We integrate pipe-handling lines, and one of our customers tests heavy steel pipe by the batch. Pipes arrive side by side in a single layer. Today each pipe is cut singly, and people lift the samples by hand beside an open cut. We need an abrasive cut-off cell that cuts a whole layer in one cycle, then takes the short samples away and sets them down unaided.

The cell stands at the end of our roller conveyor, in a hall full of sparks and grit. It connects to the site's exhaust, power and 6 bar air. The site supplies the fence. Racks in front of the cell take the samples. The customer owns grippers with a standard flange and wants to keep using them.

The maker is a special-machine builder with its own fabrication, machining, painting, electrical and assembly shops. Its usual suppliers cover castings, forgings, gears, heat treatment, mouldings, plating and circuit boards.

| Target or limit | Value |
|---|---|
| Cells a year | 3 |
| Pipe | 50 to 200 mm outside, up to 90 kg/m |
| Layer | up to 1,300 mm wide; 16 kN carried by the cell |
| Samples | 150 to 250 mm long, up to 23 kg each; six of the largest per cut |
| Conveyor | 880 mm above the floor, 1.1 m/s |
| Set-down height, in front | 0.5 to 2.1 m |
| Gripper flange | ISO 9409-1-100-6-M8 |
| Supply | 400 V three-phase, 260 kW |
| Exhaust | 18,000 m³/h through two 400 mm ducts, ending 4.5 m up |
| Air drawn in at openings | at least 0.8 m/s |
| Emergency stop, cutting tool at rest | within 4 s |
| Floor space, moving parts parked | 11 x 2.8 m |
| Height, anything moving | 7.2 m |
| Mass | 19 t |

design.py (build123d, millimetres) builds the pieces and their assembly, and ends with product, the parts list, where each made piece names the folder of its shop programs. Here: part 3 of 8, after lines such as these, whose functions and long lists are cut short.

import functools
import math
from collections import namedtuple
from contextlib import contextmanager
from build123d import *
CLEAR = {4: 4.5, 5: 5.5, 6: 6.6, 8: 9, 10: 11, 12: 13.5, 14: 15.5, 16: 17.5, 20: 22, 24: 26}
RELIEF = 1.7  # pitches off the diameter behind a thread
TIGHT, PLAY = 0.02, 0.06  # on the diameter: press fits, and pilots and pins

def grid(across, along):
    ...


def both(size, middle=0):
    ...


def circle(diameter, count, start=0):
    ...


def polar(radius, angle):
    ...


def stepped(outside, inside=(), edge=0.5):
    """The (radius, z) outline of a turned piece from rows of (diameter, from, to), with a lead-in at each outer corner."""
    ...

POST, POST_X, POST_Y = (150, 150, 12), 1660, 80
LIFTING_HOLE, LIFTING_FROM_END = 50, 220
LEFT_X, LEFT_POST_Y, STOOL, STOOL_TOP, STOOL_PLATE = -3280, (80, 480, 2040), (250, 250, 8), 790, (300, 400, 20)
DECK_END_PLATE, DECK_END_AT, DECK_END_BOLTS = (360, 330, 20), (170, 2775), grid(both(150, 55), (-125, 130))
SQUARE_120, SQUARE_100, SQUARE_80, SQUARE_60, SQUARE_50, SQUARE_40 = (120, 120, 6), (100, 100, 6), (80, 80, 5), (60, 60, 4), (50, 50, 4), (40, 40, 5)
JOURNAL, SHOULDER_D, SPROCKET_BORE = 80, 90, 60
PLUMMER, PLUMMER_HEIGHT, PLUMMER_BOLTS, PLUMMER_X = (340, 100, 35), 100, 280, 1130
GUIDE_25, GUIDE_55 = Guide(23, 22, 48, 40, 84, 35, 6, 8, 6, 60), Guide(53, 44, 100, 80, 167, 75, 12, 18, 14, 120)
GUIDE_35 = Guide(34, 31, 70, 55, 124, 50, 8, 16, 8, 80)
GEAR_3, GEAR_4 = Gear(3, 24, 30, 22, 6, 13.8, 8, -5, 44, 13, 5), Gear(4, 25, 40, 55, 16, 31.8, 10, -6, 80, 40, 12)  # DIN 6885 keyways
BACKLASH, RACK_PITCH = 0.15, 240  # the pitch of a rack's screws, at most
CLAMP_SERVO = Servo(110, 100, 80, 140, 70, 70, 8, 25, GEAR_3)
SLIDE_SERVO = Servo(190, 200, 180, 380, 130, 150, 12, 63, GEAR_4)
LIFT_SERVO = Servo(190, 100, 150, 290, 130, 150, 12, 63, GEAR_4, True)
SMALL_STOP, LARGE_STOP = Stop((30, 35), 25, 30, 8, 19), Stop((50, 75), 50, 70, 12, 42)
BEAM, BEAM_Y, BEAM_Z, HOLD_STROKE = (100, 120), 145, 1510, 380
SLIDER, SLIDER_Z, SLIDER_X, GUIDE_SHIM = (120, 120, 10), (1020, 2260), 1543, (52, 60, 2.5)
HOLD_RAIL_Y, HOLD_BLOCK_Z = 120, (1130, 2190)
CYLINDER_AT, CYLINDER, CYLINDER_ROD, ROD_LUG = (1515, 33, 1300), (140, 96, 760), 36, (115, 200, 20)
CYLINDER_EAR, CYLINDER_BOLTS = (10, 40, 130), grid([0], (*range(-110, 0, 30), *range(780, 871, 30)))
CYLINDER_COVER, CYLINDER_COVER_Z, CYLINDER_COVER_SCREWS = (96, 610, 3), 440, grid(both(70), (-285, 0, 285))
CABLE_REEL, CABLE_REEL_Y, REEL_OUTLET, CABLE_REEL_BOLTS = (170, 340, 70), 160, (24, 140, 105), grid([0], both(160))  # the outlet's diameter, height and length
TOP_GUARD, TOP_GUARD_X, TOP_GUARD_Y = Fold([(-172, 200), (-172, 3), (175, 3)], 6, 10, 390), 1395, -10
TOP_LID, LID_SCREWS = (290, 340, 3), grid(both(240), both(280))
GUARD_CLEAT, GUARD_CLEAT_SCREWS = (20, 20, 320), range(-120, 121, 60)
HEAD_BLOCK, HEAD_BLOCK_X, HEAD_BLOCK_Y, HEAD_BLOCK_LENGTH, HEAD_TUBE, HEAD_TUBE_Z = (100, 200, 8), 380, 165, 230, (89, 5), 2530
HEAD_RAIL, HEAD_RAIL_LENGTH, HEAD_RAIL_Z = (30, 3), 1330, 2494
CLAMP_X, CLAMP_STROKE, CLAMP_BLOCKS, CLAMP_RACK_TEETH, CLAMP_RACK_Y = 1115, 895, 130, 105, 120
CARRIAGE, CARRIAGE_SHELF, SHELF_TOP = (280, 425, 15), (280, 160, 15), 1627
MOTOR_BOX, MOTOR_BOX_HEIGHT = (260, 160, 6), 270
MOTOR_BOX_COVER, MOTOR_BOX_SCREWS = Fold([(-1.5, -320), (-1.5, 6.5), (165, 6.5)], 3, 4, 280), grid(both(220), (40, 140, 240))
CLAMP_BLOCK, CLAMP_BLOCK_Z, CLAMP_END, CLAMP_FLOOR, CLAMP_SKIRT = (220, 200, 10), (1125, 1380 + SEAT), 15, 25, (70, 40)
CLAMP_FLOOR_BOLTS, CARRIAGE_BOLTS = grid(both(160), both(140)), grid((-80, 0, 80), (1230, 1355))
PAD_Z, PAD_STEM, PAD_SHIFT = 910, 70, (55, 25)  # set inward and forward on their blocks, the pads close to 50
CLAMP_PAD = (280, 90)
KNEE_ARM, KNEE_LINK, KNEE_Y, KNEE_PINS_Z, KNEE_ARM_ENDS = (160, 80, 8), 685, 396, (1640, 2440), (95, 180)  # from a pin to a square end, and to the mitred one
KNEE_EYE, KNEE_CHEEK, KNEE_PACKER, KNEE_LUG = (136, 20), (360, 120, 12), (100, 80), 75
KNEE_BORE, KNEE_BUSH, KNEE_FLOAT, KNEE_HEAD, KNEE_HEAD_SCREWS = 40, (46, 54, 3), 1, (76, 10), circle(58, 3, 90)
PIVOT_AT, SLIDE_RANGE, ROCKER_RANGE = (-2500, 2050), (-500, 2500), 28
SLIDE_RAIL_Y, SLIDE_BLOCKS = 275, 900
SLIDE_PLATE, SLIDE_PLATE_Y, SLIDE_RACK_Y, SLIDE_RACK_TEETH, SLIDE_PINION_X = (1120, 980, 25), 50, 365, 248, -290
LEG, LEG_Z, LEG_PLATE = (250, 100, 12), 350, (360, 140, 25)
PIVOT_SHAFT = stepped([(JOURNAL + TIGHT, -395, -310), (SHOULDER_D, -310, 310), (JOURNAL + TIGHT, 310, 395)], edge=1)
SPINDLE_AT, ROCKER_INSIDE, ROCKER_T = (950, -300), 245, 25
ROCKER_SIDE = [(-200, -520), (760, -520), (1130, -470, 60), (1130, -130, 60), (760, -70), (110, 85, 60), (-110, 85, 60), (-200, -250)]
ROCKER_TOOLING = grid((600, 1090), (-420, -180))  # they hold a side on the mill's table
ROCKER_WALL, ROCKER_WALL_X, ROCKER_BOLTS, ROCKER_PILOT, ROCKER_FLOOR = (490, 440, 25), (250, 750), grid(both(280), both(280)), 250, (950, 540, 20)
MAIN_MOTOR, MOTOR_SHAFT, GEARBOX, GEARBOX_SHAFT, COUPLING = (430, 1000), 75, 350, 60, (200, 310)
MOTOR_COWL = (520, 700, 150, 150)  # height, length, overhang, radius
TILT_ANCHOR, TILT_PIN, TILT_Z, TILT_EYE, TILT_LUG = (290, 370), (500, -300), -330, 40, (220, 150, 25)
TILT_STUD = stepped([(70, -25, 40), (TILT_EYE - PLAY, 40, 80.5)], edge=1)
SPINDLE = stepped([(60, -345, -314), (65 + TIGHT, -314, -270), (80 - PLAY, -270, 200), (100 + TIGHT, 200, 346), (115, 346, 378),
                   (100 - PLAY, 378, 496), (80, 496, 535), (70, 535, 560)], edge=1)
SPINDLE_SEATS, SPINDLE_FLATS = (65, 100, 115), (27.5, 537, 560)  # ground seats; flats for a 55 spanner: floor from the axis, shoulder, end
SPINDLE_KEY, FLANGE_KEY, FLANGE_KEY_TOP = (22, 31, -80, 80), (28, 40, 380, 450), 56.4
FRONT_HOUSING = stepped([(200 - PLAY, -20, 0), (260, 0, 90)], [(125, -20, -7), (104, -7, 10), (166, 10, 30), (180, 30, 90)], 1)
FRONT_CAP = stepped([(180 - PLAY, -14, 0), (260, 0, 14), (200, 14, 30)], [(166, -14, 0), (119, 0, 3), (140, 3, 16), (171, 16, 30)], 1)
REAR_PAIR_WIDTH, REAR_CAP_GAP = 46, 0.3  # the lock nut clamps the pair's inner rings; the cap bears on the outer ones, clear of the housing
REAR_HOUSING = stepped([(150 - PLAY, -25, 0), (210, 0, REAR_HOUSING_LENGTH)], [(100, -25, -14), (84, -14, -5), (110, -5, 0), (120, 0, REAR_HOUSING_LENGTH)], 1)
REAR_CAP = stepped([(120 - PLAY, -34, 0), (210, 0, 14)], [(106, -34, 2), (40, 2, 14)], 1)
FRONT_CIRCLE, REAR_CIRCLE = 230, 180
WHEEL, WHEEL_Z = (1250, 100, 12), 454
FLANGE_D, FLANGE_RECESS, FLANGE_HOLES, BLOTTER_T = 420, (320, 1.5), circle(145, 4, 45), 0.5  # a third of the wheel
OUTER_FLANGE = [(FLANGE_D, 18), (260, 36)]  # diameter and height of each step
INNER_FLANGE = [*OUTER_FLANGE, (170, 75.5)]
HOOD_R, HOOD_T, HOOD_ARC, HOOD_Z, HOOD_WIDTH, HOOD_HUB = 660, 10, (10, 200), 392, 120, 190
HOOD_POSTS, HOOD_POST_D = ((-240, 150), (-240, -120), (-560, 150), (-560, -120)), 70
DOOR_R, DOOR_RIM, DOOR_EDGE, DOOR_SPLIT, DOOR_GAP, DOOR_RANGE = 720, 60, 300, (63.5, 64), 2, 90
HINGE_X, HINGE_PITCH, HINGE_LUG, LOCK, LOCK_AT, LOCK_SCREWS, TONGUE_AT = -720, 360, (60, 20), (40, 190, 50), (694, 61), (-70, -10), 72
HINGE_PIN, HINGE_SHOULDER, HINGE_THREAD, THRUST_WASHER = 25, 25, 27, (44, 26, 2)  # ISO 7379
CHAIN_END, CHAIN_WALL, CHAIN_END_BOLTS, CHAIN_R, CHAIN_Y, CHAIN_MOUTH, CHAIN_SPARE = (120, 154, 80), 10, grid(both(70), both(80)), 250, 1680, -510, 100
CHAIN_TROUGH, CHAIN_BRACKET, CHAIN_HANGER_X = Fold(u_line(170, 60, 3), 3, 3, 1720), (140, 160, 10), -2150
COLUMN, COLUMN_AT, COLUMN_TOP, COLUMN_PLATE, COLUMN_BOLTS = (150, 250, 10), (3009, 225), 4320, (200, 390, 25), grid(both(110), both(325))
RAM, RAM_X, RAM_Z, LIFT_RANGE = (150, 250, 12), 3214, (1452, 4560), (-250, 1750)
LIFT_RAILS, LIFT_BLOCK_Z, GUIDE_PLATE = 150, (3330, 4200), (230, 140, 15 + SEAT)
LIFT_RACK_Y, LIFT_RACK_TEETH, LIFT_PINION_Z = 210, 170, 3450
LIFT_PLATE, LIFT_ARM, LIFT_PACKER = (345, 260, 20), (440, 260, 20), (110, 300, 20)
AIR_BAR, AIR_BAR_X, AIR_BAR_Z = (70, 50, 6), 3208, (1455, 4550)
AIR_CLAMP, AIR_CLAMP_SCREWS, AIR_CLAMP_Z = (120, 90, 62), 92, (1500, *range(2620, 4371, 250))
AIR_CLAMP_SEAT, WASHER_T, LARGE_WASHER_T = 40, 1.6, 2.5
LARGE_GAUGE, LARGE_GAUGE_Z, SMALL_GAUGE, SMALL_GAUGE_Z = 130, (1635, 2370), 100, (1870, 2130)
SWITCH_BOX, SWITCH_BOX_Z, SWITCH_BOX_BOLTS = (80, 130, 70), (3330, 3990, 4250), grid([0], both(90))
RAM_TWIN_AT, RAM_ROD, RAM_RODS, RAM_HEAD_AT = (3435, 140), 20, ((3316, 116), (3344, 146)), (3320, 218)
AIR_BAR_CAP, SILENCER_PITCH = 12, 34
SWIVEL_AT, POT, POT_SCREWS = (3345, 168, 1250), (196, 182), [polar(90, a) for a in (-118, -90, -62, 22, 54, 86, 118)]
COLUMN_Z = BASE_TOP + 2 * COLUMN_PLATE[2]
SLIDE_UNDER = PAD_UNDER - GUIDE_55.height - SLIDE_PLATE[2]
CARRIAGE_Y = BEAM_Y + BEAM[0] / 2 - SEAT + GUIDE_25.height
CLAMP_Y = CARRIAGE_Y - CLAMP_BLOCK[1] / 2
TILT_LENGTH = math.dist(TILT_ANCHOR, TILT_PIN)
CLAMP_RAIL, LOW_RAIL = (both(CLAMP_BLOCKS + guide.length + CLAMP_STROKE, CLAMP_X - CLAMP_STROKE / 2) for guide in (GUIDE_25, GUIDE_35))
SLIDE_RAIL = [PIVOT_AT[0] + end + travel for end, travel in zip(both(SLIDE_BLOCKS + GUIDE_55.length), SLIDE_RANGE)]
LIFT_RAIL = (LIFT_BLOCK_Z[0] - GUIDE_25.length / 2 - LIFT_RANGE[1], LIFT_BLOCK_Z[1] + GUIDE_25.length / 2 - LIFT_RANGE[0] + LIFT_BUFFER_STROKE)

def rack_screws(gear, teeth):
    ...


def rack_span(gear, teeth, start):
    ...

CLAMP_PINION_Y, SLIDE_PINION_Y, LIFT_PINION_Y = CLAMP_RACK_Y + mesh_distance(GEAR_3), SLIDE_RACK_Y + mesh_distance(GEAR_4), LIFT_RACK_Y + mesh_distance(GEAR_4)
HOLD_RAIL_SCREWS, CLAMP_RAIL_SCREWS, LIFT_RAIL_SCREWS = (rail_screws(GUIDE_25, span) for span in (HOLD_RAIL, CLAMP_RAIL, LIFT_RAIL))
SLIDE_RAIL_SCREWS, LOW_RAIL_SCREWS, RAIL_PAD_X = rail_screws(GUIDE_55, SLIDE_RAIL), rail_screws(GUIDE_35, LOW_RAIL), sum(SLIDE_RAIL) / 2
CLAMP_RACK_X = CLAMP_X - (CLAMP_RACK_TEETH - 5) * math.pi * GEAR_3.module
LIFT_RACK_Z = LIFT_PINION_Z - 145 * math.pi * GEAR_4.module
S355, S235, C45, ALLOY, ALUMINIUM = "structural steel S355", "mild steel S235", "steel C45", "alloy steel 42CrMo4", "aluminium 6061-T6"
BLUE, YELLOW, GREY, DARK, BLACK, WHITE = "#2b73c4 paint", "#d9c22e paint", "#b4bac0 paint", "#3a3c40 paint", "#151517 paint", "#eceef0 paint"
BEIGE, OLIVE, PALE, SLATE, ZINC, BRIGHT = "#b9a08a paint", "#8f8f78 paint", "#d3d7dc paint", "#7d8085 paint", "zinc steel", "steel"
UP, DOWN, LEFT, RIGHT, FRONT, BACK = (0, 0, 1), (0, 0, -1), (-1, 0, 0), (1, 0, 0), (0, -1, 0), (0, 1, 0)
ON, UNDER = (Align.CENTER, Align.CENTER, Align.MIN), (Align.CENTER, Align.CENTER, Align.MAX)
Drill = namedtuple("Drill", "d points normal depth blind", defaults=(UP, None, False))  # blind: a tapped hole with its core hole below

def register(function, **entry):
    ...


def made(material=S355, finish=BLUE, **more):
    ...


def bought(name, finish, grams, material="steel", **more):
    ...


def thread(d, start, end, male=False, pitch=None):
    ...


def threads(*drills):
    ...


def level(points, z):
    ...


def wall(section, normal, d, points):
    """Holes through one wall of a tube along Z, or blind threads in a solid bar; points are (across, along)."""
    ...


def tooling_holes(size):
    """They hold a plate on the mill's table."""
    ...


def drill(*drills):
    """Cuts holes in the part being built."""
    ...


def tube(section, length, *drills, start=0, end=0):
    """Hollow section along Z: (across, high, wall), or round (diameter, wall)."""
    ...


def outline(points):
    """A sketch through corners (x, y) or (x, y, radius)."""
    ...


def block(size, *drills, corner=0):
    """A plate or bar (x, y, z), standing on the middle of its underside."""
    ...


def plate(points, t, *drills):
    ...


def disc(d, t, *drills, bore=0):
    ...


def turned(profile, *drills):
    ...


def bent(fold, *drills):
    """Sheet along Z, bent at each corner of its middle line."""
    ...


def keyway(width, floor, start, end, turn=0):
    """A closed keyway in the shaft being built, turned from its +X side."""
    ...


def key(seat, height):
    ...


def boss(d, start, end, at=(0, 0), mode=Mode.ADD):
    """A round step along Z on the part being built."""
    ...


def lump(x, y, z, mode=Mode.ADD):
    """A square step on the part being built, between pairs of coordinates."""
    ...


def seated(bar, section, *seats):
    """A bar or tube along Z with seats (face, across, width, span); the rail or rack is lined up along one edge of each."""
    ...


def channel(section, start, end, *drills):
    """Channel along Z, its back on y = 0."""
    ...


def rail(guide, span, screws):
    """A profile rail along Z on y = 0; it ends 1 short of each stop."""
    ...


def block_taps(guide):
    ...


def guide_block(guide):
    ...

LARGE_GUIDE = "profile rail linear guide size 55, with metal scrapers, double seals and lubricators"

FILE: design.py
@bought(LARGE_GUIDE, BRIGHT, 54000)
def make_slide_rail():
    return rail(GUIDE_55, SLIDE_RAIL, SLIDE_RAIL_SCREWS)


@bought(LARGE_GUIDE, DARK, 4200, threads=threads(block_taps(GUIDE_55)))
def make_slide_block():
    return guide_block(GUIDE_55)


def stop_block(stop):
    return block((*stop.section, stop.length), Drill(stop.stud, [(0, stop.at - stop.section[1] / 2)]))


def stud(stop):
    return [thread(stop.stud, (0, 0, 0), (0, 0, -1.5 * stop.stud), True)]


def end_buffer(stop):
    with BuildPart() as part:
        boss(stop.buffer, 0, stop.buffer)
        boss(stop.stud, -1.5 * stop.stud, 0)
    return part.part


@bought("cellular buffer 30 x 30 with M8 stud", "black rubber", 25, "TPU", threads=stud(SMALL_STOP))
def make_small_buffer():
    return end_buffer(SMALL_STOP)


@bought("cellular buffer 70 x 70 with M12 stud", "black rubber", 250, "TPU", threads=stud(LARGE_STOP))
def make_large_buffer():
    return end_buffer(LARGE_STOP)


@made(finish=DARK)
def make_small_stop():
    return stop_block(SMALL_STOP)


@made()
def make_large_stop():
    return stop_block(LARGE_STOP)


PRESSURE_ANGLE = math.radians(20)

def rack(gear, teeth):
    """A rack along Z with its teeth toward +X; each end lies in the middle of a gap. The radius that the cutter leaves at the roots is left out"""
    m, pitch = gear.module, math.pi * gear.module
    line = gear.width / 2 - m
    flank = [(line + rise, (pitch / 2 + BACKLASH) / 2 + rise * math.tan(PRESSURE_ANGLE)) for rise in (-1.25 * m, m)]
    tooth = flank + [(x, pitch - z) for x, z in reversed(flank)]
    corners = [(-gear.width / 2, 0), (flank[0][0], 0), *[(x, z + k * pitch) for k in range(teeth) for x, z in tooth], (flank[0][0], teeth * pitch), (-gear.width / 2, teeth * pitch)]
    with BuildPart() as part:
        extrude(Plane.XZ * outline(corners), gear.width / 2, both=True)
        drill(Drill(CLEAR[gear.screw], [(gear.screw_at, 0, z) for z in rack_screws(gear, teeth)], BACK))
    return part.part


def hub_tap(gear):
    """For the set screw, down to the top of the key."""
    return Drill(gear.set_screw, [(gear.hub / 2, 0, -gear.hub_length / 2)], RIGHT, gear.hub / 2 - gear.key_top + 0.3)


def pinion(gear):
    """Involute spur teeth; one tooth and the keyway lie on +X."""
    pitch_r = gear.module * gear.teeth / 2
    base, root, tip, step = pitch_r * math.cos(PRESSURE_ANGLE), pitch_r - 1.25 * gear.module, pitch_r + gear.module, 360 / gear.teeth
    involute = lambda angle: math.tan(angle) - angle
    half = lambda r: math.degrees((math.pi * gear.module / 2 - BACKLASH) / (2 * pitch_r) + involute(PRESSURE_ANGLE) - involute(math.acos(base / r)))
    wider = lambda modules: half(base) + math.degrees(modules * gear.module / root)  # the root fillet
    radii = [base + (tip - base) * (k / 5) ** 1.5 for k in range(6)]
    with BuildPart() as part:
        with BuildSketch():
            with BuildLine():
                for middle in (k * step for k in range(gear.teeth)):
                    for side in (-1, 1):
                        ThreePointArc(*[polar(r, middle + side * wider(by)) for r, by in ((root, 0.32), (root + 0.11 * gear.module, 0.14), (base, 0))])
                        Spline(*[polar(r, middle + side * half(r)) for r in radii])
                    CenterArc((0, 0), tip, middle - half(tip), 2 * half(tip))
                    CenterArc((0, 0), root, middle + wider(0.32), step - 2 * wider(0.32))
            make_face()
        extrude(amount=gear.width)
        boss(gear.hub, -gear.hub_length, 0)
        Hole(gear.bore / 2)
        chamfer([e for e in part.edges() if e.is_closed and abs(e.center().Z) > 1], 0.5)
        lump((0, gear.key_top), both(gear.key), (-gear.hub_length, gear.width), Mode.SUBTRACT)
        drill(hub_tap(gear))
    return part.part


@made(ALLOY, BRIGHT)
def make_clamp_rack():
    return rack(GEAR_3, CLAMP_RACK_TEETH)


@made(ALLOY, BRIGHT)
def make_slide_rack():
    return rack(GEAR_4, SLIDE_RACK_TEETH)


@made(ALLOY, BRIGHT)
def make_lift_rack():
    return rack(GEAR_4, LIFT_RACK_TEETH)


@made(ALLOY, BRIGHT)
def make_small_pinion():
    return pinion(GEAR_3)


@made(ALLOY, BRIGHT)
def make_large_pinion():
    return pinion(GEAR_4)


def servo_bolts(servo, x=0, y=0):
    return grid(both(servo.pitch, x), both(servo.pitch, y))


def servo_taps(servo):
    return Drill(servo.screw, servo_bolts(servo), UP, 2 * servo.screw)


def servo_seat(servo, x, y):
    return Drill(CLEAR[servo.screw], servo_bolts(servo, x, y)), Drill(servo.pilot, [(x, y)])


def servo_motor(servo):
    """Motor, brake and encoder under z = 0, with two sockets."""
    end = -servo.motor_length
    with BuildPart() as part:
        lump(both(servo.motor), both(servo.motor), (end + 30, 0))
        chamfer(part.edges().filter_by(Axis.Z), servo.screw)
        boss(0.85 * servo.motor, end, 0)
        for y in both(0.4 * servo.motor):
            boss(24, end - 14, end, (0, y))
    return part.part


def motor_seat(servo):
    return Pos(0, servo.motor / 2 + 10, -servo.gear_length - servo.motor / 2) * Rot(90, 0, 0) if servo.bevel else Pos(0, 0, -servo.gear_length)


def servo_case(servo):
    """Flange on z = 0; behind it the planetary gear, a bevel stage if it has one, and the motor."""
    with BuildPart() as part:
        lump(both(servo.flange), both(servo.flange), (-2 * servo.screw, 0))
        chamfer(part.edges().filter_by(Axis.Z), servo.screw)
        boss(0.8 * servo.flange, -servo.gear_length, 0)
        if servo.bevel:
            lump(both(servo.motor + 20), both(servo.motor + 20), both(servo.motor + 20, -servo.gear_length - servo.motor / 2))
        add(motor_seat(servo) * servo_motor(servo))
        boss(servo.pilot - PLAY, 0, 10)
        boss(servo.gear.bore + 8 + PLAY, -60, 10, mode=Mode.SUBTRACT)
        drill(servo_taps(servo))
    return part.part


def servo_shaft(servo):
    gear, shoulder, end = servo.gear, servo.reach - servo.gear.hub_length, servo.reach + servo.gear.width
    with BuildPart() as part:
        add(turned(stepped([(gear.bore + 8, -60, shoulder), (gear.bore - PLAY, shoulder, end)])))
        lump((0, gear.key_top - 0.3), both(gear.key), (shoulder + 2, end - 2))
    return part.part


CLAMP_DRIVE = "servo gearmotor 400 V 0.75 kW, planetary 40:1, with brake and absolute encoder"
SLIDE_DRIVE = "servo gearmotor 400 V 7 kW, planetary 28:1, with brake and absolute encoder"
LIFT_DRIVE = "servo gearmotor 400 V 4 kW, bevel planetary 32:1, with brake and absolute encoder"


@bought(CLAMP_DRIVE, BLACK, 6500, threads=threads(servo_taps(CLAMP_SERVO)))
def make_clamp_servo():
    return servo_case(CLAMP_SERVO)


@bought(CLAMP_DRIVE, BRIGHT, 550)
def make_clamp_servo_shaft():
    return servo_shaft(CLAMP_SERVO)


@bought(SLIDE_DRIVE, BLACK, 62000, threads=threads(servo_taps(SLIDE_SERVO)))
def make_slide_servo():
    return servo_case(SLIDE_SERVO)


@bought(SLIDE_DRIVE, BRIGHT, 3500)
def make_slide_servo_shaft():
    return servo_shaft(SLIDE_SERVO)


@bought(LIFT_DRIVE, GREY, 41000, threads=threads(servo_taps(LIFT_SERVO)))
def make_lift_servo():
    return servo_case(LIFT_SERVO)


@bought(LIFT_DRIVE, BRIGHT, 3500)
def make_lift_servo_shaft():
    return servo_shaft(LIFT_SERVO)


# ================================================================ hold-down and side clamps

BEAM_HALF = SLIDER_X - SLIDER[2]


def block_bolts(guide, x, y):
    return grid(both(guide.pitch, x), both(guide.pitch, y))


@made()
def make_hold_beam():
    """Solid bar, to bear both cylinders' full pull with the pads near its middle."""
    along = lambda start, screws: [BEAM_HALF + side * (start + s) for side in (-1, 1) for s in screws]
    rails = [wall(BEAM, RIGHT, GUIDE_25.rail_screw, grid([0], along(CLAMP_RAIL[0], CLAMP_RAIL_SCREWS))), wall(BEAM, FRONT, GUIDE_35.rail_screw, grid([0], along(LOW_RAIL[0], LOW_RAIL_SCREWS)))]
    racks = wall(BEAM, BACK, GEAR_3.screw, grid([CLAMP_RACK_Y + GEAR_3.screw_at - BEAM_Y], along(CLAMP_RACK_X, rack_screws(GEAR_3, CLAMP_RACK_TEETH))))
    seats = ((RIGHT, 0, GUIDE_25.rail_w, CLAMP_RAIL), (FRONT, 0, GUIDE_35.rail_w, LOW_RAIL), (BACK, CLAMP_RACK_Y - BEAM_Y, GEAR_3.width, rack_span(GEAR_3, CLAMP_RACK_TEETH, CLAMP_RACK_X)))
    return seated(block((*BEAM, 2 * BEAM_HALF), *rails, racks), BEAM, *[(*seat, sorted(BEAM_HALF + side * x for x in span)) for *seat, span in seats for side in (-1, 1)])


def slider(side):
    bolts = [(x, 0, z) for at in HOLD_BLOCK_Z for x, z in block_bolts(GUIDE_25, side * (HOLD_RAIL_Y - BEAM_Y), at - SLIDER_Z[0])]
    return channel(SLIDER, 0, SLIDER_Z[1] - SLIDER_Z[0], Drill(CLEAR[6], bolts, FRONT))


@made()
def make_left_slider():
    return slider(-1)


@made()
def make_right_slider():
    return slider(1)


ROD_LUG_X, ROD_LUG_Y = SLIDER_X - ROD_LUG[0] / 2 - 0.5, BEAM_Y + SLIDER[1] / 2 - ROD_LUG[1] / 2


@made()
def make_rod_lug():
    """With a hole for each side of the machine."""
    return block(ROD_LUG, Drill(CLEAR[20], grid(both(2 * (CYLINDER_AT[0] - ROD_LUG_X)), [CYLINDER_AT[1] - ROD_LUG_Y])), corner=10)


HOLD_CYLINDER = "hydraulic cylinder 63/36 x 400, 160 bar, with position sensor and holding valve"
COVER_TAPS = [Drill(6, [(x, side * CYLINDER[1] / 2, CYLINDER_COVER_Z + z) for x, z in CYLINDER_COVER_SCREWS], (0, side, 0), 12) for side in (-1, 1)]
ROD_TOP = SLIDER_Z[1] - CYLINDER_AT[2]
ROD_TAP = Drill(20, [(0, 0, ROD_TOP)], UP, 40)


@bought(HOLD_CYLINDER, SLATE, 42000, threads=threads(COVER_TAPS[0]) + threads(COVER_TAPS[1]))
def make_hold_cylinder():
    """A flat block that also houses sensor and valve; an ear at each end lies against the post."""
    (wide, deep, length), (t, across, ear) = CYLINDER, CYLINDER_EAR
    with BuildPart() as part:
        add(block(CYLINDER, *COVER_TAPS, Drill(CYLINDER_ROD + PLAY, [(0, 0, length)], UP, length - 240)))
        chamfer(part.edges().filter_by(Axis.Z).group_by(SortBy.LENGTH)[-1], 12)
        lump(both(t, (wide - t) / 2), both(across), (-ear, length + ear))
        drill(Drill(CLEAR[10], [(wide / 2, y, z) for y, z in CYLINDER_BOLTS], RIGHT, t))
    return part.part


CABLE_REEL_TAPS = Drill(8, CABLE_REEL_BOLTS, DOWN, 16)


@bought("spring cable reel with slip rings and roller outlet, 1.5 m of hybrid servo cable, 400 V 6 A", BLUE, 4500, threads=threads(CABLE_REEL_TAPS))
def make_cable_reel():
    """Inside a top guard; it keeps a clamp's cable taut as beam and clamp move."""
    d, high, length = REEL_OUTLET
    with BuildPart() as part:
        add(block(CABLE_REEL, CABLE_REEL_TAPS, corner=80))
        boss(d, -length, 0, (0, high))
    return part.part


@bought(HOLD_CYLINDER, "chrome", 5500, threads=threads(ROD_TAP))
def make_hold_rod():
    return turned(stepped([(CYLINDER_ROD, 250, ROD_TOP)]), ROD_TAP)


@made(S235)
def make_cylinder_cover():
    """Shields the position sensor."""
    return block(CYLINDER_COVER, Drill(CLEAR[6], CYLINDER_COVER_SCREWS), corner=4)


TOP_LID_Z = TOP_GUARD.length / 2


@made(S235)
def make_top_guard():
    """Covers the pinch point above the rod; the lid closes a hand hole. Turned over, it serves the other side."""
    row = Drill(CLEAR[8], [(x, 0, z) for x, z in grid(GUARD_CLEAT_SCREWS, both(TOP_GUARD.length - GUARD_CLEAT[1], TOP_LID_Z))], FRONT)
    leg = lambda d, heights: Drill(d, [(0, CABLE_REEL_Y, TOP_LID_Z + z) for z in heights], LEFT)
    reel = leg(CLEAR[8], [z for x, z in CABLE_REEL_BOLTS]), leg(REEL_OUTLET[0] + 2, both(2 * REEL_OUTLET[1]))
    return bent(TOP_GUARD, Drill(6, [(x, 0, TOP_LID_Z + y) for x, y in LID_SCREWS], FRONT), Drill(160, [(0, 0, TOP_LID_Z)], FRONT), row, *reel)


@made()
def make_guard_cleat():
    return block(GUARD_CLEAT, Drill(8, [(0, 0, GUARD_CLEAT[2] / 2 + z) for z in GUARD_CLEAT_SCREWS], LEFT))


@made(S235)
def make_top_lid():
    return block(TOP_LID, Drill(CLEAR[6], LID_SCREWS), corner=10)


@made()
def make_head_block():
    return tube(HEAD_BLOCK, HEAD_BLOCK_LENGTH, wall(HEAD_BLOCK, RIGHT, LIFTING_HOLE, [(0, 80)]))


@made()
def make_head_tube():
    return tube(HEAD_TUBE, 2 * HEAD_BLOCK_X - HEAD_BLOCK[0])


@made()
def make_head_bar():
    """One lies before the head blocks' top, one carries the knee's upper fork between them, and a third the oil cooler."""
    return tube(SQUARE_60, 2 * HEAD_BLOCK_X - HEAD_BLOCK[0])


@made()
def make_head_rail():
    return tube(HEAD_RAIL, HEAD_RAIL_LENGTH)


CARRIAGE_Z, CARRIAGE_SHELF_Y = SHELF_TOP - CARRIAGE[1] / 2, CARRIAGE_Y - CARRIAGE_SHELF[1] / 2
MOTOR_BOX_Y = CARRIAGE_Y - CARRIAGE_SHELF[1] + MOTOR_BOX[1] / 2
REAR_BLOCK_BOLTS, LOW_BLOCK_BOLTS = ([p for x in both(CLAMP_BLOCKS) for p in block_bolts(guide, x, y)] for guide, y in ((GUIDE_25, BEAM_Z - CARRIAGE_Z), (GUIDE_35, BEAM_Y - CLAMP_Y)))


@made(finish=GREY)
def make_carriage_plate():
    return block(CARRIAGE, Drill(CLEAR[6], REAR_BLOCK_BOLTS), Drill(CLEAR[10], [(x, z - CARRIAGE_Z) for x, z in CARRIAGE_BOLTS]))


@made()
def make_carriage_shelf():
    return block(CARRIAGE_SHELF, *servo_seat(CLAMP_SERVO, 0, CLAMP_PINION_Y - CARRIAGE_SHELF_Y))


@made()
def make_motor_box():
    return tube(MOTOR_BOX, MOTOR_BOX_HEIGHT, wall(MOTOR_BOX, FRONT, 6, MOTOR_BOX_SCREWS))


@made(S235)
def make_motor_box_cover():
    middle = MOTOR_BOX_COVER.length / 2
    screws = Drill(CLEAR[6], [(0, z - MOTOR_BOX_HEIGHT, middle + x) for x, z in MOTOR_BOX_SCREWS], LEFT)
    return bent(MOTOR_BOX_COVER, screws, Drill(64, [(CLAMP_PINION_Y - MOTOR_BOX_Y + MOTOR_BOX[1] / 2, 0, middle)], BACK))


@made(finish=GREY)
def make_clamp_block():
    return tube(CLAMP_BLOCK, CLAMP_BLOCK_Z[1] - CLAMP_BLOCK_Z[0], wall(CLAMP_BLOCK, BACK, 10, [(x, z - CLAMP_BLOCK_Z[0]) for x, z in CARRIAGE_BOLTS]))


@made(finish=GREY)
def make_clamp_head():
    """Passes the pad's force straight into the guide blocks under the beam."""
    return block((*CLAMP_BLOCK[:2], CLAMP_END), Drill(CLEAR[GUIDE_35.screw], LOW_BLOCK_BOLTS), corner=15)


@made(finish=GREY)
def make_clamp_skirt():
    return block((CLAMP_BLOCK[0], *CLAMP_SKIRT), corner=15)


@made(finish=GREY)
def make_clamp_flange():
    """The head's screws are driven through its eight holes."""
    return block((*CLAMP_BLOCK[:2], CLAMP_END), Drill(15, LOW_BLOCK_BOLTS), Drill(12, CLAMP_FLOOR_BOLTS), corner=15)


@made(finish=GREY)
def make_clamp_floor():
    return block((*CLAMP_BLOCK[:2], CLAMP_FLOOR), Drill(CLEAR[12], CLAMP_FLOOR_BOLTS), corner=15)


@made(finish=BRIGHT)
def make_pad_stem():
    return disc(PAD_STEM, CLAMP_BLOCK_Z[0] - CLAMP_END - CLAMP_FLOOR - PAD_Z - CLAMP_PAD[1])


@made(finish=BRIGHT)
def make_clamp_pad():
    """Its rim gathers the layer and backs it during the cut; its face presses a bowed pipe down."""
    return disc(*CLAMP_PAD)


KNEE_HALF = KNEE_ARM[1] / 2 + KNEE_CHEEK[2]  # over the forks
KNEE_EYE_OUT = KNEE_ARM[1] / 2 - KNEE_FLOAT - KNEE_BUSH[2]
KNEE_AXLE = stepped([(KNEE_BORE - PLAY, -2 * KNEE_HALF, 0), (KNEE_HEAD[0], 0, KNEE_HEAD[1])], edge=1)


@made()
def make_lower_knee_link():
    """The knee is a torque link: it takes the pipes' drag from the middle of the hold beam to the head bracket, at any height of the beam."""
    return tube(KNEE_ARM, KNEE_LINK - 2 * KNEE_ARM_ENDS[0])


@made()
def make_upper_knee_link():
    return tube(KNEE_ARM, KNEE_LINK - sum(KNEE_ARM_ENDS), end=45)


def eye_plate(radius, length, width, t, *drills):
    """Round about a pin, and running along X to a square end."""
    touch = math.degrees(math.atan2(width / 2, length) + math.acos(radius / math.hypot(length, width / 2)))
    with BuildPart() as part:
        with BuildSketch():
            with BuildLine():
                head = CenterArc((0, 0), radius, touch, 360 - 2 * touch)
                Polyline(head @ 1, (length, -width / 2), (length, width / 2), head @ 0)
            make_face()
        extrude(amount=t)
        drill(*drills)
    return part.part


@made()
def make_knee_eye():
    return eye_plate(KNEE_EYE[0] / 2, KNEE_ARM_ENDS[0], *KNEE_EYE, Drill(KNEE_BUSH[0], [(0, 0)]))


@made()
def make_knee_cheek():
    length, radius, t = KNEE_CHEEK
    return eye_plate(radius, length, KNEE_EYE[0], t, Drill(KNEE_BORE, [(0, 0)]), Drill(6, KNEE_HEAD_SCREWS))


@made()
def make_knee_lug():
    return eye_plate(KNEE_PACKER[0] / 2, KNEE_LUG, KNEE_PACKER[0], KNEE_CHEEK[2], Drill(KNEE_BORE, [(0, 0)]), Drill(6, KNEE_HEAD_SCREWS))


@made()
def make_knee_packer():
    return block((*KNEE_PACKER, KNEE_Y + KNEE_HALF - BEAM_Y - BEAM[0] / 2))


@made(ALLOY)
def make_knee_axle():
    return turned(KNEE_AXLE, Drill(CLEAR[6], KNEE_HEAD_SCREWS))


@bought("flanged bronze bush with graphite plugs 40 x 46 x 23", "bronze", 95, "bronze")
def make_knee_bush():
    seat, flange, t = KNEE_BUSH
    return turned(stepped([(seat + 3 * TIGHT, -KNEE_EYE[1], 0), (flange, 0, t)], [(KNEE_BORE + TIGHT, -KNEE_EYE[1], t)]))


@bought("ISO 7379 shoulder screw 25 x 25, M20", BRIGHT, 260, threads=[thread(20, (0, 0, -HINGE_SHOULDER), (0, 0, -HINGE_SHOULDER - HINGE_THREAD), True)])
def make_hinge_pin():
    """The hood door hangs on two."""
    with BuildPart() as part:
        add(turned(stepped([(20, -HINGE_SHOULDER - HINGE_THREAD, -HINGE_SHOULDER), (HINGE_PIN - PLAY, -HINGE_SHOULDER, 0), (36, 0, 16)])))
        with BuildSketch(Plane.XY.offset(16)):
            RegularPolygon(6, 6, major_radius=False)
        extrude(amount=-9, mode=Mode.SUBTRACT)
    return part.part


@bought("bronze thrust washer 26 x 44 x 2", "bronze", 17, "bronze")
def make_thrust_washer():
    """One lies on each side of an eye, which then has 1 of end float."""
    return disc(THRUST_WASHER[0], THRUST_WASHER[2], bore=THRUST_WASHER[1])


# ================================================================ cutter

SLIDE_BLOCK_BOLTS = [p for x, y in grid(both(SLIDE_BLOCKS), both(2 * SLIDE_RAIL_Y)) for p in block_bolts(GUIDE_55, x, y)]


@made()
def make_slide_plate():
    blocks = Drill(CLEAR[12], [(x, y - SLIDE_PLATE_Y) for x, y in SLIDE_BLOCK_BOLTS])
    return block(SLIDE_PLATE, blocks, *servo_seat(SLIDE_SERVO, SLIDE_PINION_X, SLIDE_PINION_Y - SLIDE_PLATE_Y), tooling_holes(SLIDE_PLATE), corner=30)


@made()
def make_slide_leg():
    return tube(LEG, SLIDE_UNDER - PIVOT_AT[1] - PLUMMER_HEIGHT - LEG_PLATE[2])


@made()
def make_leg_plate():
    return block(LEG_PLATE, Drill(16, grid(both(PLUMMER_BOLTS), [0])), Drill(40, [(0, 0)]), corner=10)


CHAIN_END_TAPS = Drill(8, CHAIN_END_BOLTS, DOWN, 18)
CHAIN_FIXED_X, CHAIN_LOW_Z = PIVOT_AT[0] + CHAIN_MOUTH + sum(SLIDE_RANGE) / 2, SLIDE_UNDER + SLIDE_PLATE[2] - 2 * CHAIN_R
CHAIN_ARM_Y = CHAIN_Y + CHAIN_TROUGH.line[0][0]
CARRIER_BAR = LEFT_POST_Y[2] - POST[1] / 2 - CHAIN_ARM_Y


@bought("closed steel energy chain 154 x 80, R250, 2400 long, with two end links and strain relief", DARK, 3500, threads=threads(CHAIN_END_TAPS))
def make_energy_chain_end():
    """An end link; the links between the two are drawn with the cables"""
    length, width, height = CHAIN_END
    with BuildPart() as part:
        add(block(CHAIN_END, CHAIN_END_TAPS))
        lump(both(length), both(width - 2 * CHAIN_WALL), (CHAIN_END_TAPS.depth, height - CHAIN_WALL), Mode.SUBTRACT)
    return part.part


@made()
def make_chain_bracket():
    return block(CHAIN_BRACKET, Drill(CLEAR[8], CHAIN_END_BOLTS))


@made(S235)
def make_chain_trough():
    return bent(CHAIN_TROUGH, Drill(CLEAR[8], [(y, 0, CHAIN_TROUGH.length - CHAIN_END[0] / 2 + x) for x, y in CHAIN_END_BOLTS], FRONT))


@made(finish=DARK)
def make_carrier_bar():
    """Under the energy chain's trough, and across the cable hangers."""
    return tube(SQUARE_60, CARRIER_BAR)


@made()
def make_tilt_lug():
    x, y = TILT_LUG[0] / 2, TILT_LUG[1] / 2
    return plate([(-x, y), (-x + 30, -y, 30), (x - 30, -y, 30), (x, y)], TILT_LUG[2], Drill(70.4, [(0, 0)]))


STUD_TAP = (12, 22)


@made(finish=BRIGHT)
def make_tilt_stud():
    return turned(TILT_STUD, Drill(STUD_TAP[0], [(0, 0, max(z for r, z in TILT_STUD))], UP, STUD_TAP[1], True))


@made(S235, ZINC)
def make_stud_washer():
    return disc(56, 6, bore=CLEAR[12])


TILT_CYLINDER = "hydraulic cylinder 80/45 x 220, 160 bar, with position sensor and holding valve"


@bought(TILT_CYLINDER, DARK, 24000)
def make_tilt_cylinder():
    with BuildPart() as part:
        Cylinder(45, TILT_EYE)
        lump((0, 70), both(60), both(TILT_EYE))
        with Locations(Plane((60, 0, 0), z_dir=RIGHT)):
            Cylinder(48, 480, align=ON)
        drill(Drill(TILT_EYE, [(0, 0)]), Drill(45 + PLAY, [(540, 0, 0)], RIGHT, 400))
    return part.part


@bought(TILT_CYLINDER, "chrome", 8000)
def make_tilt_rod():
    with BuildPart() as part:
        boss(90, *both(TILT_EYE), (TILT_LENGTH, 0))
        lump((TILT_LENGTH - 70, TILT_LENGTH), both(50), both(TILT_EYE))
        with Locations(Plane((160, 0, 0), z_dir=RIGHT)):
            Cylinder(22.5, TILT_LENGTH - 220, align=ON)
        drill(Drill(TILT_EYE, [(TILT_LENGTH, 0)]))
    return part.part


@made(finish=BRIGHT)
def make_pivot_shaft():
    return turned(PIVOT_SHAFT)


def about_spindle(points):
    return [(SPINDLE_AT[0] + x, SPINDLE_AT[1] + y) for x, y in points]


FRONT_SEAT, REAR_SEAT = 200, 150


@made()
def make_rocker_front():
    return plate(ROCKER_SIDE, ROCKER_T, Drill(SHOULDER_D + 0.4, [(0, 0)]), Drill(FRONT_SEAT, [SPINDLE_AT]), Drill(12, about_spindle(circle(FRONT_CIRCLE, 6))), Drill(CLEAR[6], ROCKER_TOOLING))


@made()
def make_rocker_rear():
    return plate(ROCKER_SIDE, ROCKER_T, Drill(SHOULDER_D + 0.4, [(0, 0)]), Drill(REAR_SEAT, [SPINDLE_AT]), Drill(12, about_spindle(circle(REAR_CIRCLE, 6))), Drill(70.4, [TILT_PIN]),
                 Drill(CLEAR[6], ROCKER_TOOLING))


@made()
def make_rocker_wall():
    return block(ROCKER_WALL, Drill(ROCKER_PILOT, [(0, 0)]), Drill(CLEAR[20], ROCKER_BOLTS), tooling_holes(ROCKER_WALL))


@made()
def make_rocker_floor():
    return block(ROCKER_FLOOR)


SPINDLE_MOTOR = "asynchronous main motor 400 V 220 kW 2300 to 3000 rpm, frame 225, with encoder and fan"
BEVEL_GEARBOX = "spiral bevel gearbox size 350, 1.5:1, hollow shaft 80, with ports for circulating oil"
ROCKER_TAPS = Drill(20, ROCKER_BOLTS, UP, 36)


@bought(SPINDLE_MOTOR, WHITE, 840000, threads=threads(ROCKER_TAPS))
def make_main_motor():
    (side, length), (high, long, over, radius) = MAIN_MOTOR, MOTOR_COWL
    with BuildPart() as part:
        lump(both(side), (-side / 2, high - side / 2), (-length - over, long - length - over))  # a round cowl over fan and terminals
        fillet(part.edges().filter_by(Axis.Z), radius)
        fillet(part.faces().sort_by(Axis.Z)[0].edges(), radius - 20)
        fillet(part.faces().sort_by(Axis.Z)[-1].edges(), 40)
        boss(side - 20, -length + over, 0)
        add(Pos(0, 0, -50) * block((side, side, 50), corner=60))
        boss(ROCKER_PILOT - PLAY, 0, 8)
        boss(MOTOR_SHAFT, -700, 8, mode=Mode.SUBTRACT)
        drill(ROCKER_TAPS)
    return part.part


def keyed_shaft(d, start, end):
    with BuildPart() as part:
        add(turned(stepped([(d - PLAY, start, end)], edge=1)))
        lump((0, d / 2 + 4), both(18), (end - 85, end - 5))
    return part.part


@bought(SPINDLE_MOTOR, BRIGHT, 30000)
def make_main_motor_shaft():
    return keyed_shaft(MOTOR_SHAFT, -700, 170)


COUPLING_TAPS = [Drill(12, [(75, 0, z)], RIGHT, 71 - d / 2) for d, z in ((MOTOR_SHAFT, 45), (GEARBOX_SHAFT, COUPLING[1] - 45))]


@bought("flexible jaw coupling size 90, bores 75 and 60 with keyways", DARK, 36000, threads=threads(*COUPLING_TAPS))
def make_coupling():
    d, length = COUPLING
    with BuildPart() as part:
        add(turned(stepped([(150, 0, 100), (d, 100, length - 100), (150, length - 100, length)], [(MOTOR_SHAFT, 0, 150), (GEARBOX_SHAFT, 150, length)], 1)))
        lump((0, MOTOR_SHAFT / 2 + 4.4), both(18), (0, 150), Mode.SUBTRACT)
        lump((0, GEARBOX_SHAFT / 2 + 4.4), both(18), (150, length), Mode.SUBTRACT)
        drill(*COUPLING_TAPS)
    return part.part


@bought(BEVEL_GEARBOX, GREY, 258000, "cast iron", threads=threads(ROCKER_TAPS))
def make_gearbox():
    """Input along +Z from the face z = 0; the hollow shaft runs along X."""
    with BuildPart() as part:
        Box(GEARBOX, GEARBOX, GEARBOX, align=UNDER)
        chamfer(part.edges(), 10)
        boss(ROCKER_PILOT - PLAY, 0, 20)
        boss(170, 20, 120)
        boss(GEARBOX_SHAFT, -GEARBOX / 2, 120, mode=Mode.SUBTRACT)
        drill(ROCKER_TAPS, Drill(110.1, [(0, 0, -GEARBOX / 2)], RIGHT), Drill(130.1, [(150.05, 0, -GEARBOX / 2)], RIGHT, 30.1))
    return part.part


@bought(BEVEL_GEARBOX, BRIGHT, 7700)
def make_gearbox_input():
    return keyed_shaft(GEARBOX_SHAFT, 55.5 - GEARBOX / 2, 230)


@bought(BEVEL_GEARBOX, BRIGHT, 14000)
def make_gearbox_output():
    with BuildPart() as part:
        add(turned(stepped([(110, -190, -150), (130, -150, -120), (110, -120, 200)], [(80, -190, 200)], 1)))
        lump((0, 45.4), both(22), (-190, 200), Mode.SUBTRACT)
    return part.part


NOSE_THREAD, TAIL_THREAD = {**thread(80, (0, 0, 502), (0, 0, 535), True, 2), "left": True}, thread(60, (0, 0, -345), (0, 0, -320), True, 2)


@made(ALLOY, BRIGHT, threads=[NOSE_THREAD, TAIL_THREAD])
def make_spindle():
    """The nose thread is left-handed, so that the cut tightens the nut; a spanner on the flats holds it for a wheel change."""
    floor, *span = SPINDLE_FLATS
    with BuildPart() as part:
        add(turned(SPINDLE))
        for screw, z in ((NOSE_THREAD, NOSE_THREAD["from"][2] - 6), (TAIL_THREAD, TAIL_THREAD["to"][2])):
            add(Pos(0, 0, z) * disc(screw["d"], 6, bore=screw["d"] - RELIEF * screw["pitch"]), mode=Mode.SUBTRACT)
        keyway(*SPINDLE_KEY)
        for side in (-1, 1):
            keyway(*FLANGE_KEY, 90 - 90 * side)
            lump(sorted((side * floor, 2 * side * floor)), both(2 * floor), span, Mode.SUBTRACT)
    return part.part


@bought("DIN 6885 A 22 x 14 x 160 key", BRIGHT, 380)
def make_spindle_key():
    return key(SPINDLE_KEY, 14)


@bought("DIN 6885 A 28 x 16 x 70 key", BRIGHT, 225)
def make_flange_key():
    return key(FLANGE_KEY, 16)


FRONT_GREASE, REAR_GREASE = Drill(6, [(*polar(130, 30), 20)], (*polar(1, 30), 0), 10), Drill(6, [(0, 40, 14)], UP, 12)


@bought("grease nipple DIN 71412 A M6", ZINC, 4, threads=[thread(6, (0, 0, 0), (0, 0, -5.5), True)])
def make_grease_nipple():
    with BuildPart() as part:
        add(plate(circle(8, 6), 3))
        add(turned(stepped([(6, -5.5, 0), (4.5, 0, 6), (6.5, 6, 10)])))
    return part.part


def shaft_seal(bore, outside, width):
    """Its lip faces away from the bearing, so that spent grease gets out and no grit gets in."""
    r, rim = bore / 2, (outside + TIGHT) / 2
    return turned([(rim, 0), (rim, width), (rim - 2, width), (rim - 2, 2), (r + 3, 2), (r + 3, width - 2), (r - 0.15, width - 3), (r - 0.15, width - 4), (r + 1.5, 0)])


@bought("radial lip seal 115 x 140 x 12, FKM", "black rubber", 110, "rubber FKM")
def make_nose_seal():
    return shaft_seal(115, 140, 12)


@bought("radial lip seal 100 x 125 x 12, FKM", "black rubber", 95, "rubber FKM")
def make_front_seal():
    return shaft_seal(100, 125, 12)


@bought("radial lip seal 80 x 100 x 10, FKM", "black rubber", 55, "rubber FKM")
def make_rear_seal():
    return shaft_seal(80, 100, 10)


@made(C45, "blackened steel")
def make_front_housing():
    return turned(FRONT_HOUSING, Drill(CLEAR[12], circle(FRONT_CIRCLE, 6)), FRONT_GREASE, FRONT_GREASE._replace(d=5, depth=50))


@made(C45, "blackened steel")
def make_front_cap():
    """Clamps the outer ring and holds the nose seal; its collar makes a labyrinth with the inner flange's hub."""
    return turned(FRONT_CAP, Drill(CLEAR[12], circle(FRONT_CIRCLE, 6)))


@made(C45, "blackened steel")
def make_rear_housing():
    return turned(REAR_HOUSING, Drill(CLEAR[12], circle(REAR_CIRCLE, 6)))


@made(C45, "blackened steel")
def make_rear_cap():
    return turned(REAR_CAP, Drill(CLEAR[12], circle(REAR_CIRCLE, 6)), REAR_GREASE)


@bought("sealing cap 40 x 7, NBR", "black rubber", 12, "rubber NBR")
def make_sealing_cap():
    return disc(40 + TIGHT, 7)


def race(bore, outside, width, outer):
    """One ring of a rolling bearing; the rolling elements are drawn as a band on the inner ring"""
    middle, band = (bore + outside) / 2, (outside - bore) / 6
    gap = 0 if outer else PLAY
    track = [(middle - band - gap, 0, width / 4 + gap), (middle + band - gap, width / 4 + gap, 0.75 * width - gap), (middle - band - gap, 0.75 * width - gap, width)]
    return turned(stepped([(outside, 0, width)], track) if outer else stepped(track, [(bore, 0, width)]))


FRONT_BEARING, REAR_BEARING = "cylindrical roller bearing NU2220, 100 x 180 x 46", "pair of angular contact bearings 7213, 65 x 120 x 46"


@bought(FRONT_BEARING, BRIGHT, 2600)
def make_front_bearing_inner():
    return race(100, 180, 46, False)


@bought(FRONT_BEARING, BRIGHT, 2200)
def make_front_bearing_outer():
    return race(100, 180, 46, True)

@bought(REAR_BEARING, BRIGHT, 1200)
def make_rear_bearing_inner():
    return race(65, 120, REAR_PAIR_WIDTH, False)


@bought(REAR_BEARING, BRIGHT, 1200)
def make_rear_bearing_outer():
    return race(65, 120, REAR_PAIR_WIDTH, True)


def slotted_nut(bore, outside, height):
    with BuildPart() as part:
        add(disc(outside, height, bore=bore))
        with PolarLocations(outside / 2, 4):
            Box(8, 10, height, align=ON, mode=Mode.SUBTRACT)
    return part.part


@bought("precision lock nut KMT12, M60 x 2", BRIGHT, 600, threads=[thread(60, (0, 0, 0), (0, 0, 26), pitch=2)])
def make_lock_nut():
    with BuildPart() as part:
        add(slotted_nut(60, 90, 26))
        add(disc(90, 3, bore=79), mode=Mode.SUBTRACT)
    return part.part


@bought("slotted wheel nut M80 x 2, left-hand", "blackened steel", 2100, threads=[{**thread(80, (0, 0, 0), (0, 0, 30), pitch=2), "left": True}])
def make_wheel_nut():
    return slotted_nut(80, 135, 30)


def wheel_flange(steps):
    """One piece, ground flat and recessed, so that it grips the wheel only near its rim. The lathe cannot swing it, so its back is milled in steps"""
    with BuildPart() as part:
        for d, height in steps:
            boss(d, 0, height)
        boss(FLANGE_RECESS[0], 0, FLANGE_RECESS[1], mode=Mode.SUBTRACT)
        Hole(WHEEL[1] / 2)
        drill(Drill(CLEAR[6], FLANGE_HOLES))  # they hold it on the mill's table
    return part.part


@made(C45, BRIGHT)
def make_inner_flange():
    with BuildPart() as part:
        add(wheel_flange(INNER_FLANGE))
        lump(both(2 * FLANGE_KEY_TOP), both(FLANGE_KEY[0]), (0, INNER_FLANGE[-1][1]), Mode.SUBTRACT)
    return part.part


@made(C45, BRIGHT)
def make_outer_flange():
    return wheel_flange(OUTER_FLANGE)


@bought("reinforced abrasive cut-off wheel 1250 x 12 x 100 with blotters, 100 m/s", "#5a4028 paint", 36000, "resin-bonded alumina")
def make_cutting_wheel():
    with BuildPart() as part:
        boss(WHEEL[0], 0, WHEEL[2])
        boss(FLANGE_D + 5, -BLOTTER_T, WHEEL[2] + BLOTTER_T)
        Hole(WHEEL[1] / 2)
    return part.part


DOOR_Z = HOOD_Z + HOOD_T + HOOD_WIDTH + DOOR_RIM
HINGE_Z = DOOR_Z - HINGE_LUG[0] / 2
LOCK_PLACE = Rot(0, 0, LOCK_AT[1]) * Pos(LOCK_AT[0], 0)
LOCK_TAPS, TONGUE_TAPS = Drill(8, grid([0], LOCK_SCREWS), UP, 16), Drill(8, grid([0], both(26, TONGUE_AT)), UP, 12)


def hood_plate(radius, *drills):
    """With a straight edge for the hinges."""
    with BuildPart() as part:
        with BuildSketch():
            with BuildLine():
                CenterArc((0, 0), radius, HOOD_ARC[0], HOOD_ARC[1] - HOOD_ARC[0])
                Polyline(polar(radius, HOOD_ARC[1]), (0, -HOOD_HUB), (HOOD_HUB, -HOOD_HUB / 2), polar(radius, HOOD_ARC[0]))
            make_face()
        extrude(amount=HOOD_T, dir=UP)
        lump((HINGE_X - HINGE_LUG[0] / 2, -HOOD_R + 100), both(HINGE_PITCH + 4 * HINGE_LUG[1]), (0, HOOD_T))
        drill(*drills)
    return part.part


def hood_strip(start, end, width):
    with BuildPart() as part:
        with BuildSketch(Plane.XZ.rotated((0, 0, start))):
            with Locations((HOOD_R, 0)):
                Rectangle(HOOD_T, width, align=Align.MIN)
        revolve(axis=Axis.Z, revolution_arc=end - start)
    return part.part


def hood_front(edge, keep, taps):
    with BuildPart() as part:
        add(hood_plate(DOOR_R, Drill(CLEAR[taps.d], [(LOCK_PLACE * Pos(*p)).position for p in taps.points])))
        split(bisect_by=Plane.YZ.offset(edge), keep=keep)
    return part.part


@made(S235, YELLOW)
def make_hood_back():
    return hood_plate(HOOD_R + 2 * HOOD_T, Drill(180, [(0, 0)]), Drill(CLEAR[20], HOOD_POSTS))


@made(S235, YELLOW)
def make_hood_band():
    return hood_strip(*HOOD_ARC, HOOD_WIDTH)


@made(S235, YELLOW)
def make_cheek_rim():
    return hood_strip(HOOD_ARC[0], DOOR_SPLIT[0], DOOR_RIM)


@made(S235, YELLOW)
def make_door_rim():
    return hood_strip(DOOR_SPLIT[1], HOOD_ARC[1], DOOR_RIM)


@made(S235, YELLOW)
def make_hood_cheek():
    """Stands far enough out for the wheel to come off the nose behind it."""
    return hood_front(DOOR_EDGE + DOOR_GAP, Keep.TOP, LOCK_TAPS)


@made(S235, YELLOW)
def make_hood_door():
    """With the slide at its left end it swings out between the posts. The hall's crane is to take the wheel through the deck, but cables still cross that opening."""
    return hood_front(DOOR_EDGE, Keep.BOTTOM, TONGUE_TAPS)


def hinge_lug(reach, d):
    half, nose = HINGE_LUG[0] / 2, HINGE_LUG[0] / 2 - 3
    return plate([(-half, -reach), (half, -reach), (half, nose, nose), (-half, nose, nose)], HINGE_LUG[1], Drill(d, [(0, 0)]))


@made(finish=YELLOW)
def make_hood_lug():
    return hinge_lug(HINGE_Z - HOOD_Z - HOOD_T, 20)


@made(finish=YELLOW)
def make_door_lug():
    return hinge_lug(DOOR_Z - HINGE_Z, HINGE_PIN)


GUARD_LOCK = "solenoid guard lock with coded tongue, 24 V, locked by its spring, holds 10 kN"


@bought(GUARD_LOCK, "#c0281e paint", 1100, "zinc", threads=threads(LOCK_TAPS))
def make_guard_lock():
    with BuildPart() as part:
        Box(*LOCK, align=UNDER)
        lump(both(LOCK[0]), both(60, TONGUE_AT), (-15, 0), Mode.SUBTRACT)
        lump(both(10), both(22, TONGUE_AT), (-42, 0), Mode.SUBTRACT)
        drill(LOCK_TAPS)
    return part.part


@bought(GUARD_LOCK, BRIGHT, 150, threads=threads(TONGUE_TAPS))
def make_lock_tongue():
    with BuildPart() as part:
        lump(both(24), both(44, TONGUE_AT), (-15, 0))
        lump(both(8), both(20, TONGUE_AT), (-40, 0))
        drill(TONGUE_TAPS)
    return part.part


@made()
def make_hood_post():
    length = HOOD_Z - ROCKER_INSIDE - ROCKER_T
    return disc(HOOD_POST_D, length, Drill(20, [(0, 0, length)], UP, 40, True))


# ================================================================ column, lift and shield

LIFT_BLOCK_BOLTS = [p for y in both(LIFT_RAILS) for p in block_bolts(GUIDE_25, y, 0)]


@made()
def make_column():
    """The guide blocks' screws are driven through holes in both walls."""
    access = [(y, z + b - COLUMN_Z) for z in LIFT_BLOCK_Z for y, b in LIFT_BLOCK_BOLTS]
    deck = [(DECK_END_AT[0] + y - COLUMN_AT[1], DECK_END_AT[1] + z - COLUMN_Z) for y, z in DECK_END_BOLTS]
    return tube(COLUMN, COLUMN_TOP - COLUMN_Z, wall(COLUMN, LEFT, 15, access), wall(COLUMN, RIGHT, 15, access), wall(COLUMN, LEFT, 10, deck),
                *[wall(COLUMN, side, 6, [(x, z + dz - COLUMN_Z) for x, dz in SWITCH_BOX_BOLTS]) for side, z in zip((FRONT, LEFT, FRONT), SWITCH_BOX_Z)])


@bought("connector box 80 x 130 x 70, IP65", BLACK, 600, "aluminium")
def make_switch_box():
    return block(SWITCH_BOX, Drill(CLEAR[6], SWITCH_BOX_BOLTS), Drill(13, level(SWITCH_BOX_BOLTS, SWITCH_BOX[2]), UP, SWITCH_BOX[2] - 10), corner=10)


@made()
def make_column_foot():
    return block(COLUMN_PLATE, Drill(CLEAR[20], COLUMN_BOLTS), corner=10)


@made()
def make_column_sole():
    return block(COLUMN_PLATE, Drill(20, COLUMN_BOLTS), corner=10)


@made()
def make_guide_plate():
    """Both are faced in one plane on the welded column."""
    return block(GUIDE_PLATE, Drill(CLEAR[6], LIFT_BLOCK_BOLTS))


LIFT_ARM_Y = COLUMN_AT[1] + COLUMN[1] / 2 + LIFT_PACKER[2]
LIFT_PLATE_Y = LIFT_ARM_Y - LIFT_PLATE[0] / 2
LIFT_FLANGE_X = RAM_X + RAM[0] / 2 + 2 + GEAR_4.width + LIFT_SERVO.reach


@made()
def make_lift_plate():
    return block(LIFT_PLATE, *servo_seat(LIFT_SERVO, LIFT_PINION_Y - LIFT_PLATE_Y, 0), tooling_holes(LIFT_PLATE))


@made()
def make_lift_arm():
    return block(LIFT_ARM)


@made()
def make_lift_packer():
    return block(LIFT_PACKER)


@made(finish=BLACK)
def make_ram():
    rails = wall(RAM, LEFT, 6, grid(both(LIFT_RAILS), [LIFT_RAIL[0] + s - RAM_Z[0] for s in LIFT_RAIL_SCREWS]))
    teeth = wall(RAM, RIGHT, GEAR_4.screw, grid([LIFT_RACK_Y + GEAR_4.screw_at - COLUMN_AT[1]], [LIFT_RACK_Z + s - RAM_Z[0] for s in rack_screws(GEAR_4, LIFT_RACK_TEETH)]))
    clamps = wall(RAM, FRONT, 6, grid(both(AIR_CLAMP_SCREWS, AIR_BAR_X - RAM_X), [z - RAM_Z[0] for z in AIR_CLAMP_Z]))
    seats = [(LEFT, y, GUIDE_25.rail_w, [z - RAM_Z[0] for z in LIFT_RAIL]) for y in both(LIFT_RAILS)]
    seats.append((RIGHT, LIFT_RACK_Y - COLUMN_AT[1], GEAR_4.width, rack_span(GEAR_4, LIFT_RACK_TEETH, LIFT_RACK_Z - RAM_Z[0])))
    return seated(tube(RAM, RAM_Z[1] - RAM_Z[0], rails, teeth, clamps), RAM, *seats)


SWIVEL_SOCKET_AT, PURGE_AT = (35, -25), (0, 40)


@made(finish=BLACK)
def make_ram_foot():
    with BuildPart() as part:
        with BuildSketch():
            Circle(POT[0] / 2 + 4)
            with Locations((RAM_X - SWIVEL_AT[0], COLUMN_AT[1] - SWIVEL_AT[1])):
                RectangleRounded(RAM[0] + 16, RAM[1] + 16, 15)
            with Locations((RAM_TWIN_AT[0] - SWIVEL_AT[0], RAM_TWIN_AT[1] - SWIVEL_AT[1])):
                RectangleRounded(SQUARE_60[0] + 12, SQUARE_60[1] + 12, 10)
        extrude(amount=20)
        drill(Drill(CLEAR[8], POT_SCREWS), Drill(20, [SWIVEL_SOCKET_AT]), Drill(6.5, [PURGE_AT]))
    return part.part


@made(finish=BLACK)
def make_ram_twin():
    """With the two rods it ties the overhanging foot to the ram's head; the lift's drive passes between them."""
    return tube(SQUARE_60, RAM_Z[1] - RAM_Z[0])


@made("stainless steel 304", "chrome")
def make_ram_rod():
    return disc(RAM_ROD, RAM_Z[1] - RAM_Z[0])


@made(ALUMINIUM, WHITE)
def make_air_bar_cap():
    return block((*AIR_BAR[:2], AIR_BAR_CAP), Drill(12, grid(both(SILENCER_PITCH), [0])), corner=9)


AIR_THREAD = [thread(12, (0, 0, 0), (0, 0, -8), True)]


@bought("exhaust silencer M12", "black plastic", 40, "PA6", threads=AIR_THREAD)
def make_silencer():
    """The regulators vent into the air bar, and out through two of these."""
    return turned(stepped([(12, -8, 0), (22, 0, 14), (18, 14, 70), (30, 70, 115)]))


@bought("blow-off nozzle M12 with push-in port for 6 tube, 6 bar", "brass", 30, "brass", threads=AIR_THREAD)
def make_nozzle():
    return turned([(3, -8), (6, -8), (6, 0), (9, 0), (9, 12), (4, 32), (1, 32), (1, 10), (3, 10)])


@made("aluminium 6063-T6", WHITE)
def make_air_bar():
    """Carries the regulators and hides their pipes."""
    return tube(AIR_BAR, AIR_BAR_Z[1] - AIR_BAR_Z[0], wall(AIR_BAR, FRONT, 12, grid([0], [z - AIR_BAR_Z[0] for z in LARGE_GAUGE_Z + SMALL_GAUGE_Z])))


@made("PA12", "black plastic")
def make_air_bar_clamp():
    width, height, deep = AIR_CLAMP
    screws = grid(both(AIR_CLAMP_SCREWS), [0])
    with BuildPart() as part:
        Box(width, height, deep, align=ON)
        fillet(part.edges().filter_by(Axis.Y).group_by(Axis.Z)[-1], 4)
        lump(both(AIR_BAR[0] + 0.4), both(height), (0, AIR_BAR[1]), Mode.SUBTRACT)
        drill(Drill(CLEAR[6], screws), Drill(13, level(screws, deep), UP, deep - AIR_CLAMP_SEAT))
    return part.part


@functools.partial(register, bought="ISO7089 M6")
def make_washer():
    return disc(12, WASHER_T, bore=6.4)


@functools.partial(register, bought="ISO7089 M12")
def make_large_washer():
    return disc(24, LARGE_WASHER_T, bore=13)


def regulator(dial):
    with BuildPart() as part:
        boss(12, -8, 0)
        add(block((78, dial, 40), corner=12))
        boss(0.85 * dial, 40, 75)
        boss(dial, 75, 112)
        fillet(part.edges().group_by(Axis.Z)[-1], 5)
        boss(dial - 20, 108, 112, mode=Mode.SUBTRACT)
        with Locations(Location((0, 0, 108), 50)):
            Box(0.6 * dial, 4, 2, align=ON)  # needle
        with Locations(Plane((0, -dial / 2, 20), z_dir=FRONT)):
            Cylinder(14, 22, align=ON)  # setting knob
    return part.part


@bought("air regulator with 130 gauge, 10 bar", WHITE, 1400, "aluminium", threads=AIR_THREAD)
def make_large_regulator():
    return regulator(LARGE_GAUGE)


@bought("air regulator with 100 gauge, 10 bar", WHITE, 900, "aluminium", threads=AIR_THREAD)
def make_small_regulator():
    return regulator(SMALL_GAUGE)


@bought("air service unit: filter, regulator and drain under a bell, 10 bar", "#8d8f8c paint", 1600, "aluminium", threads=AIR_THREAD)
def make_service_unit():
    bell = [(0, -100), (22, -100), (36, -80, 10), (36, -30), (65, -30), (65, -10), (56, 65, 25), (18, 75), (18, 98), (0, 98)]
    with BuildPart() as part:
        boss(12, -8, 0)
        add(block((78, 60, 60), corner=12))
        add(Pos(0, 0, 100) * Rot(-90, 0, 0) * turned(bell))
    return part.part
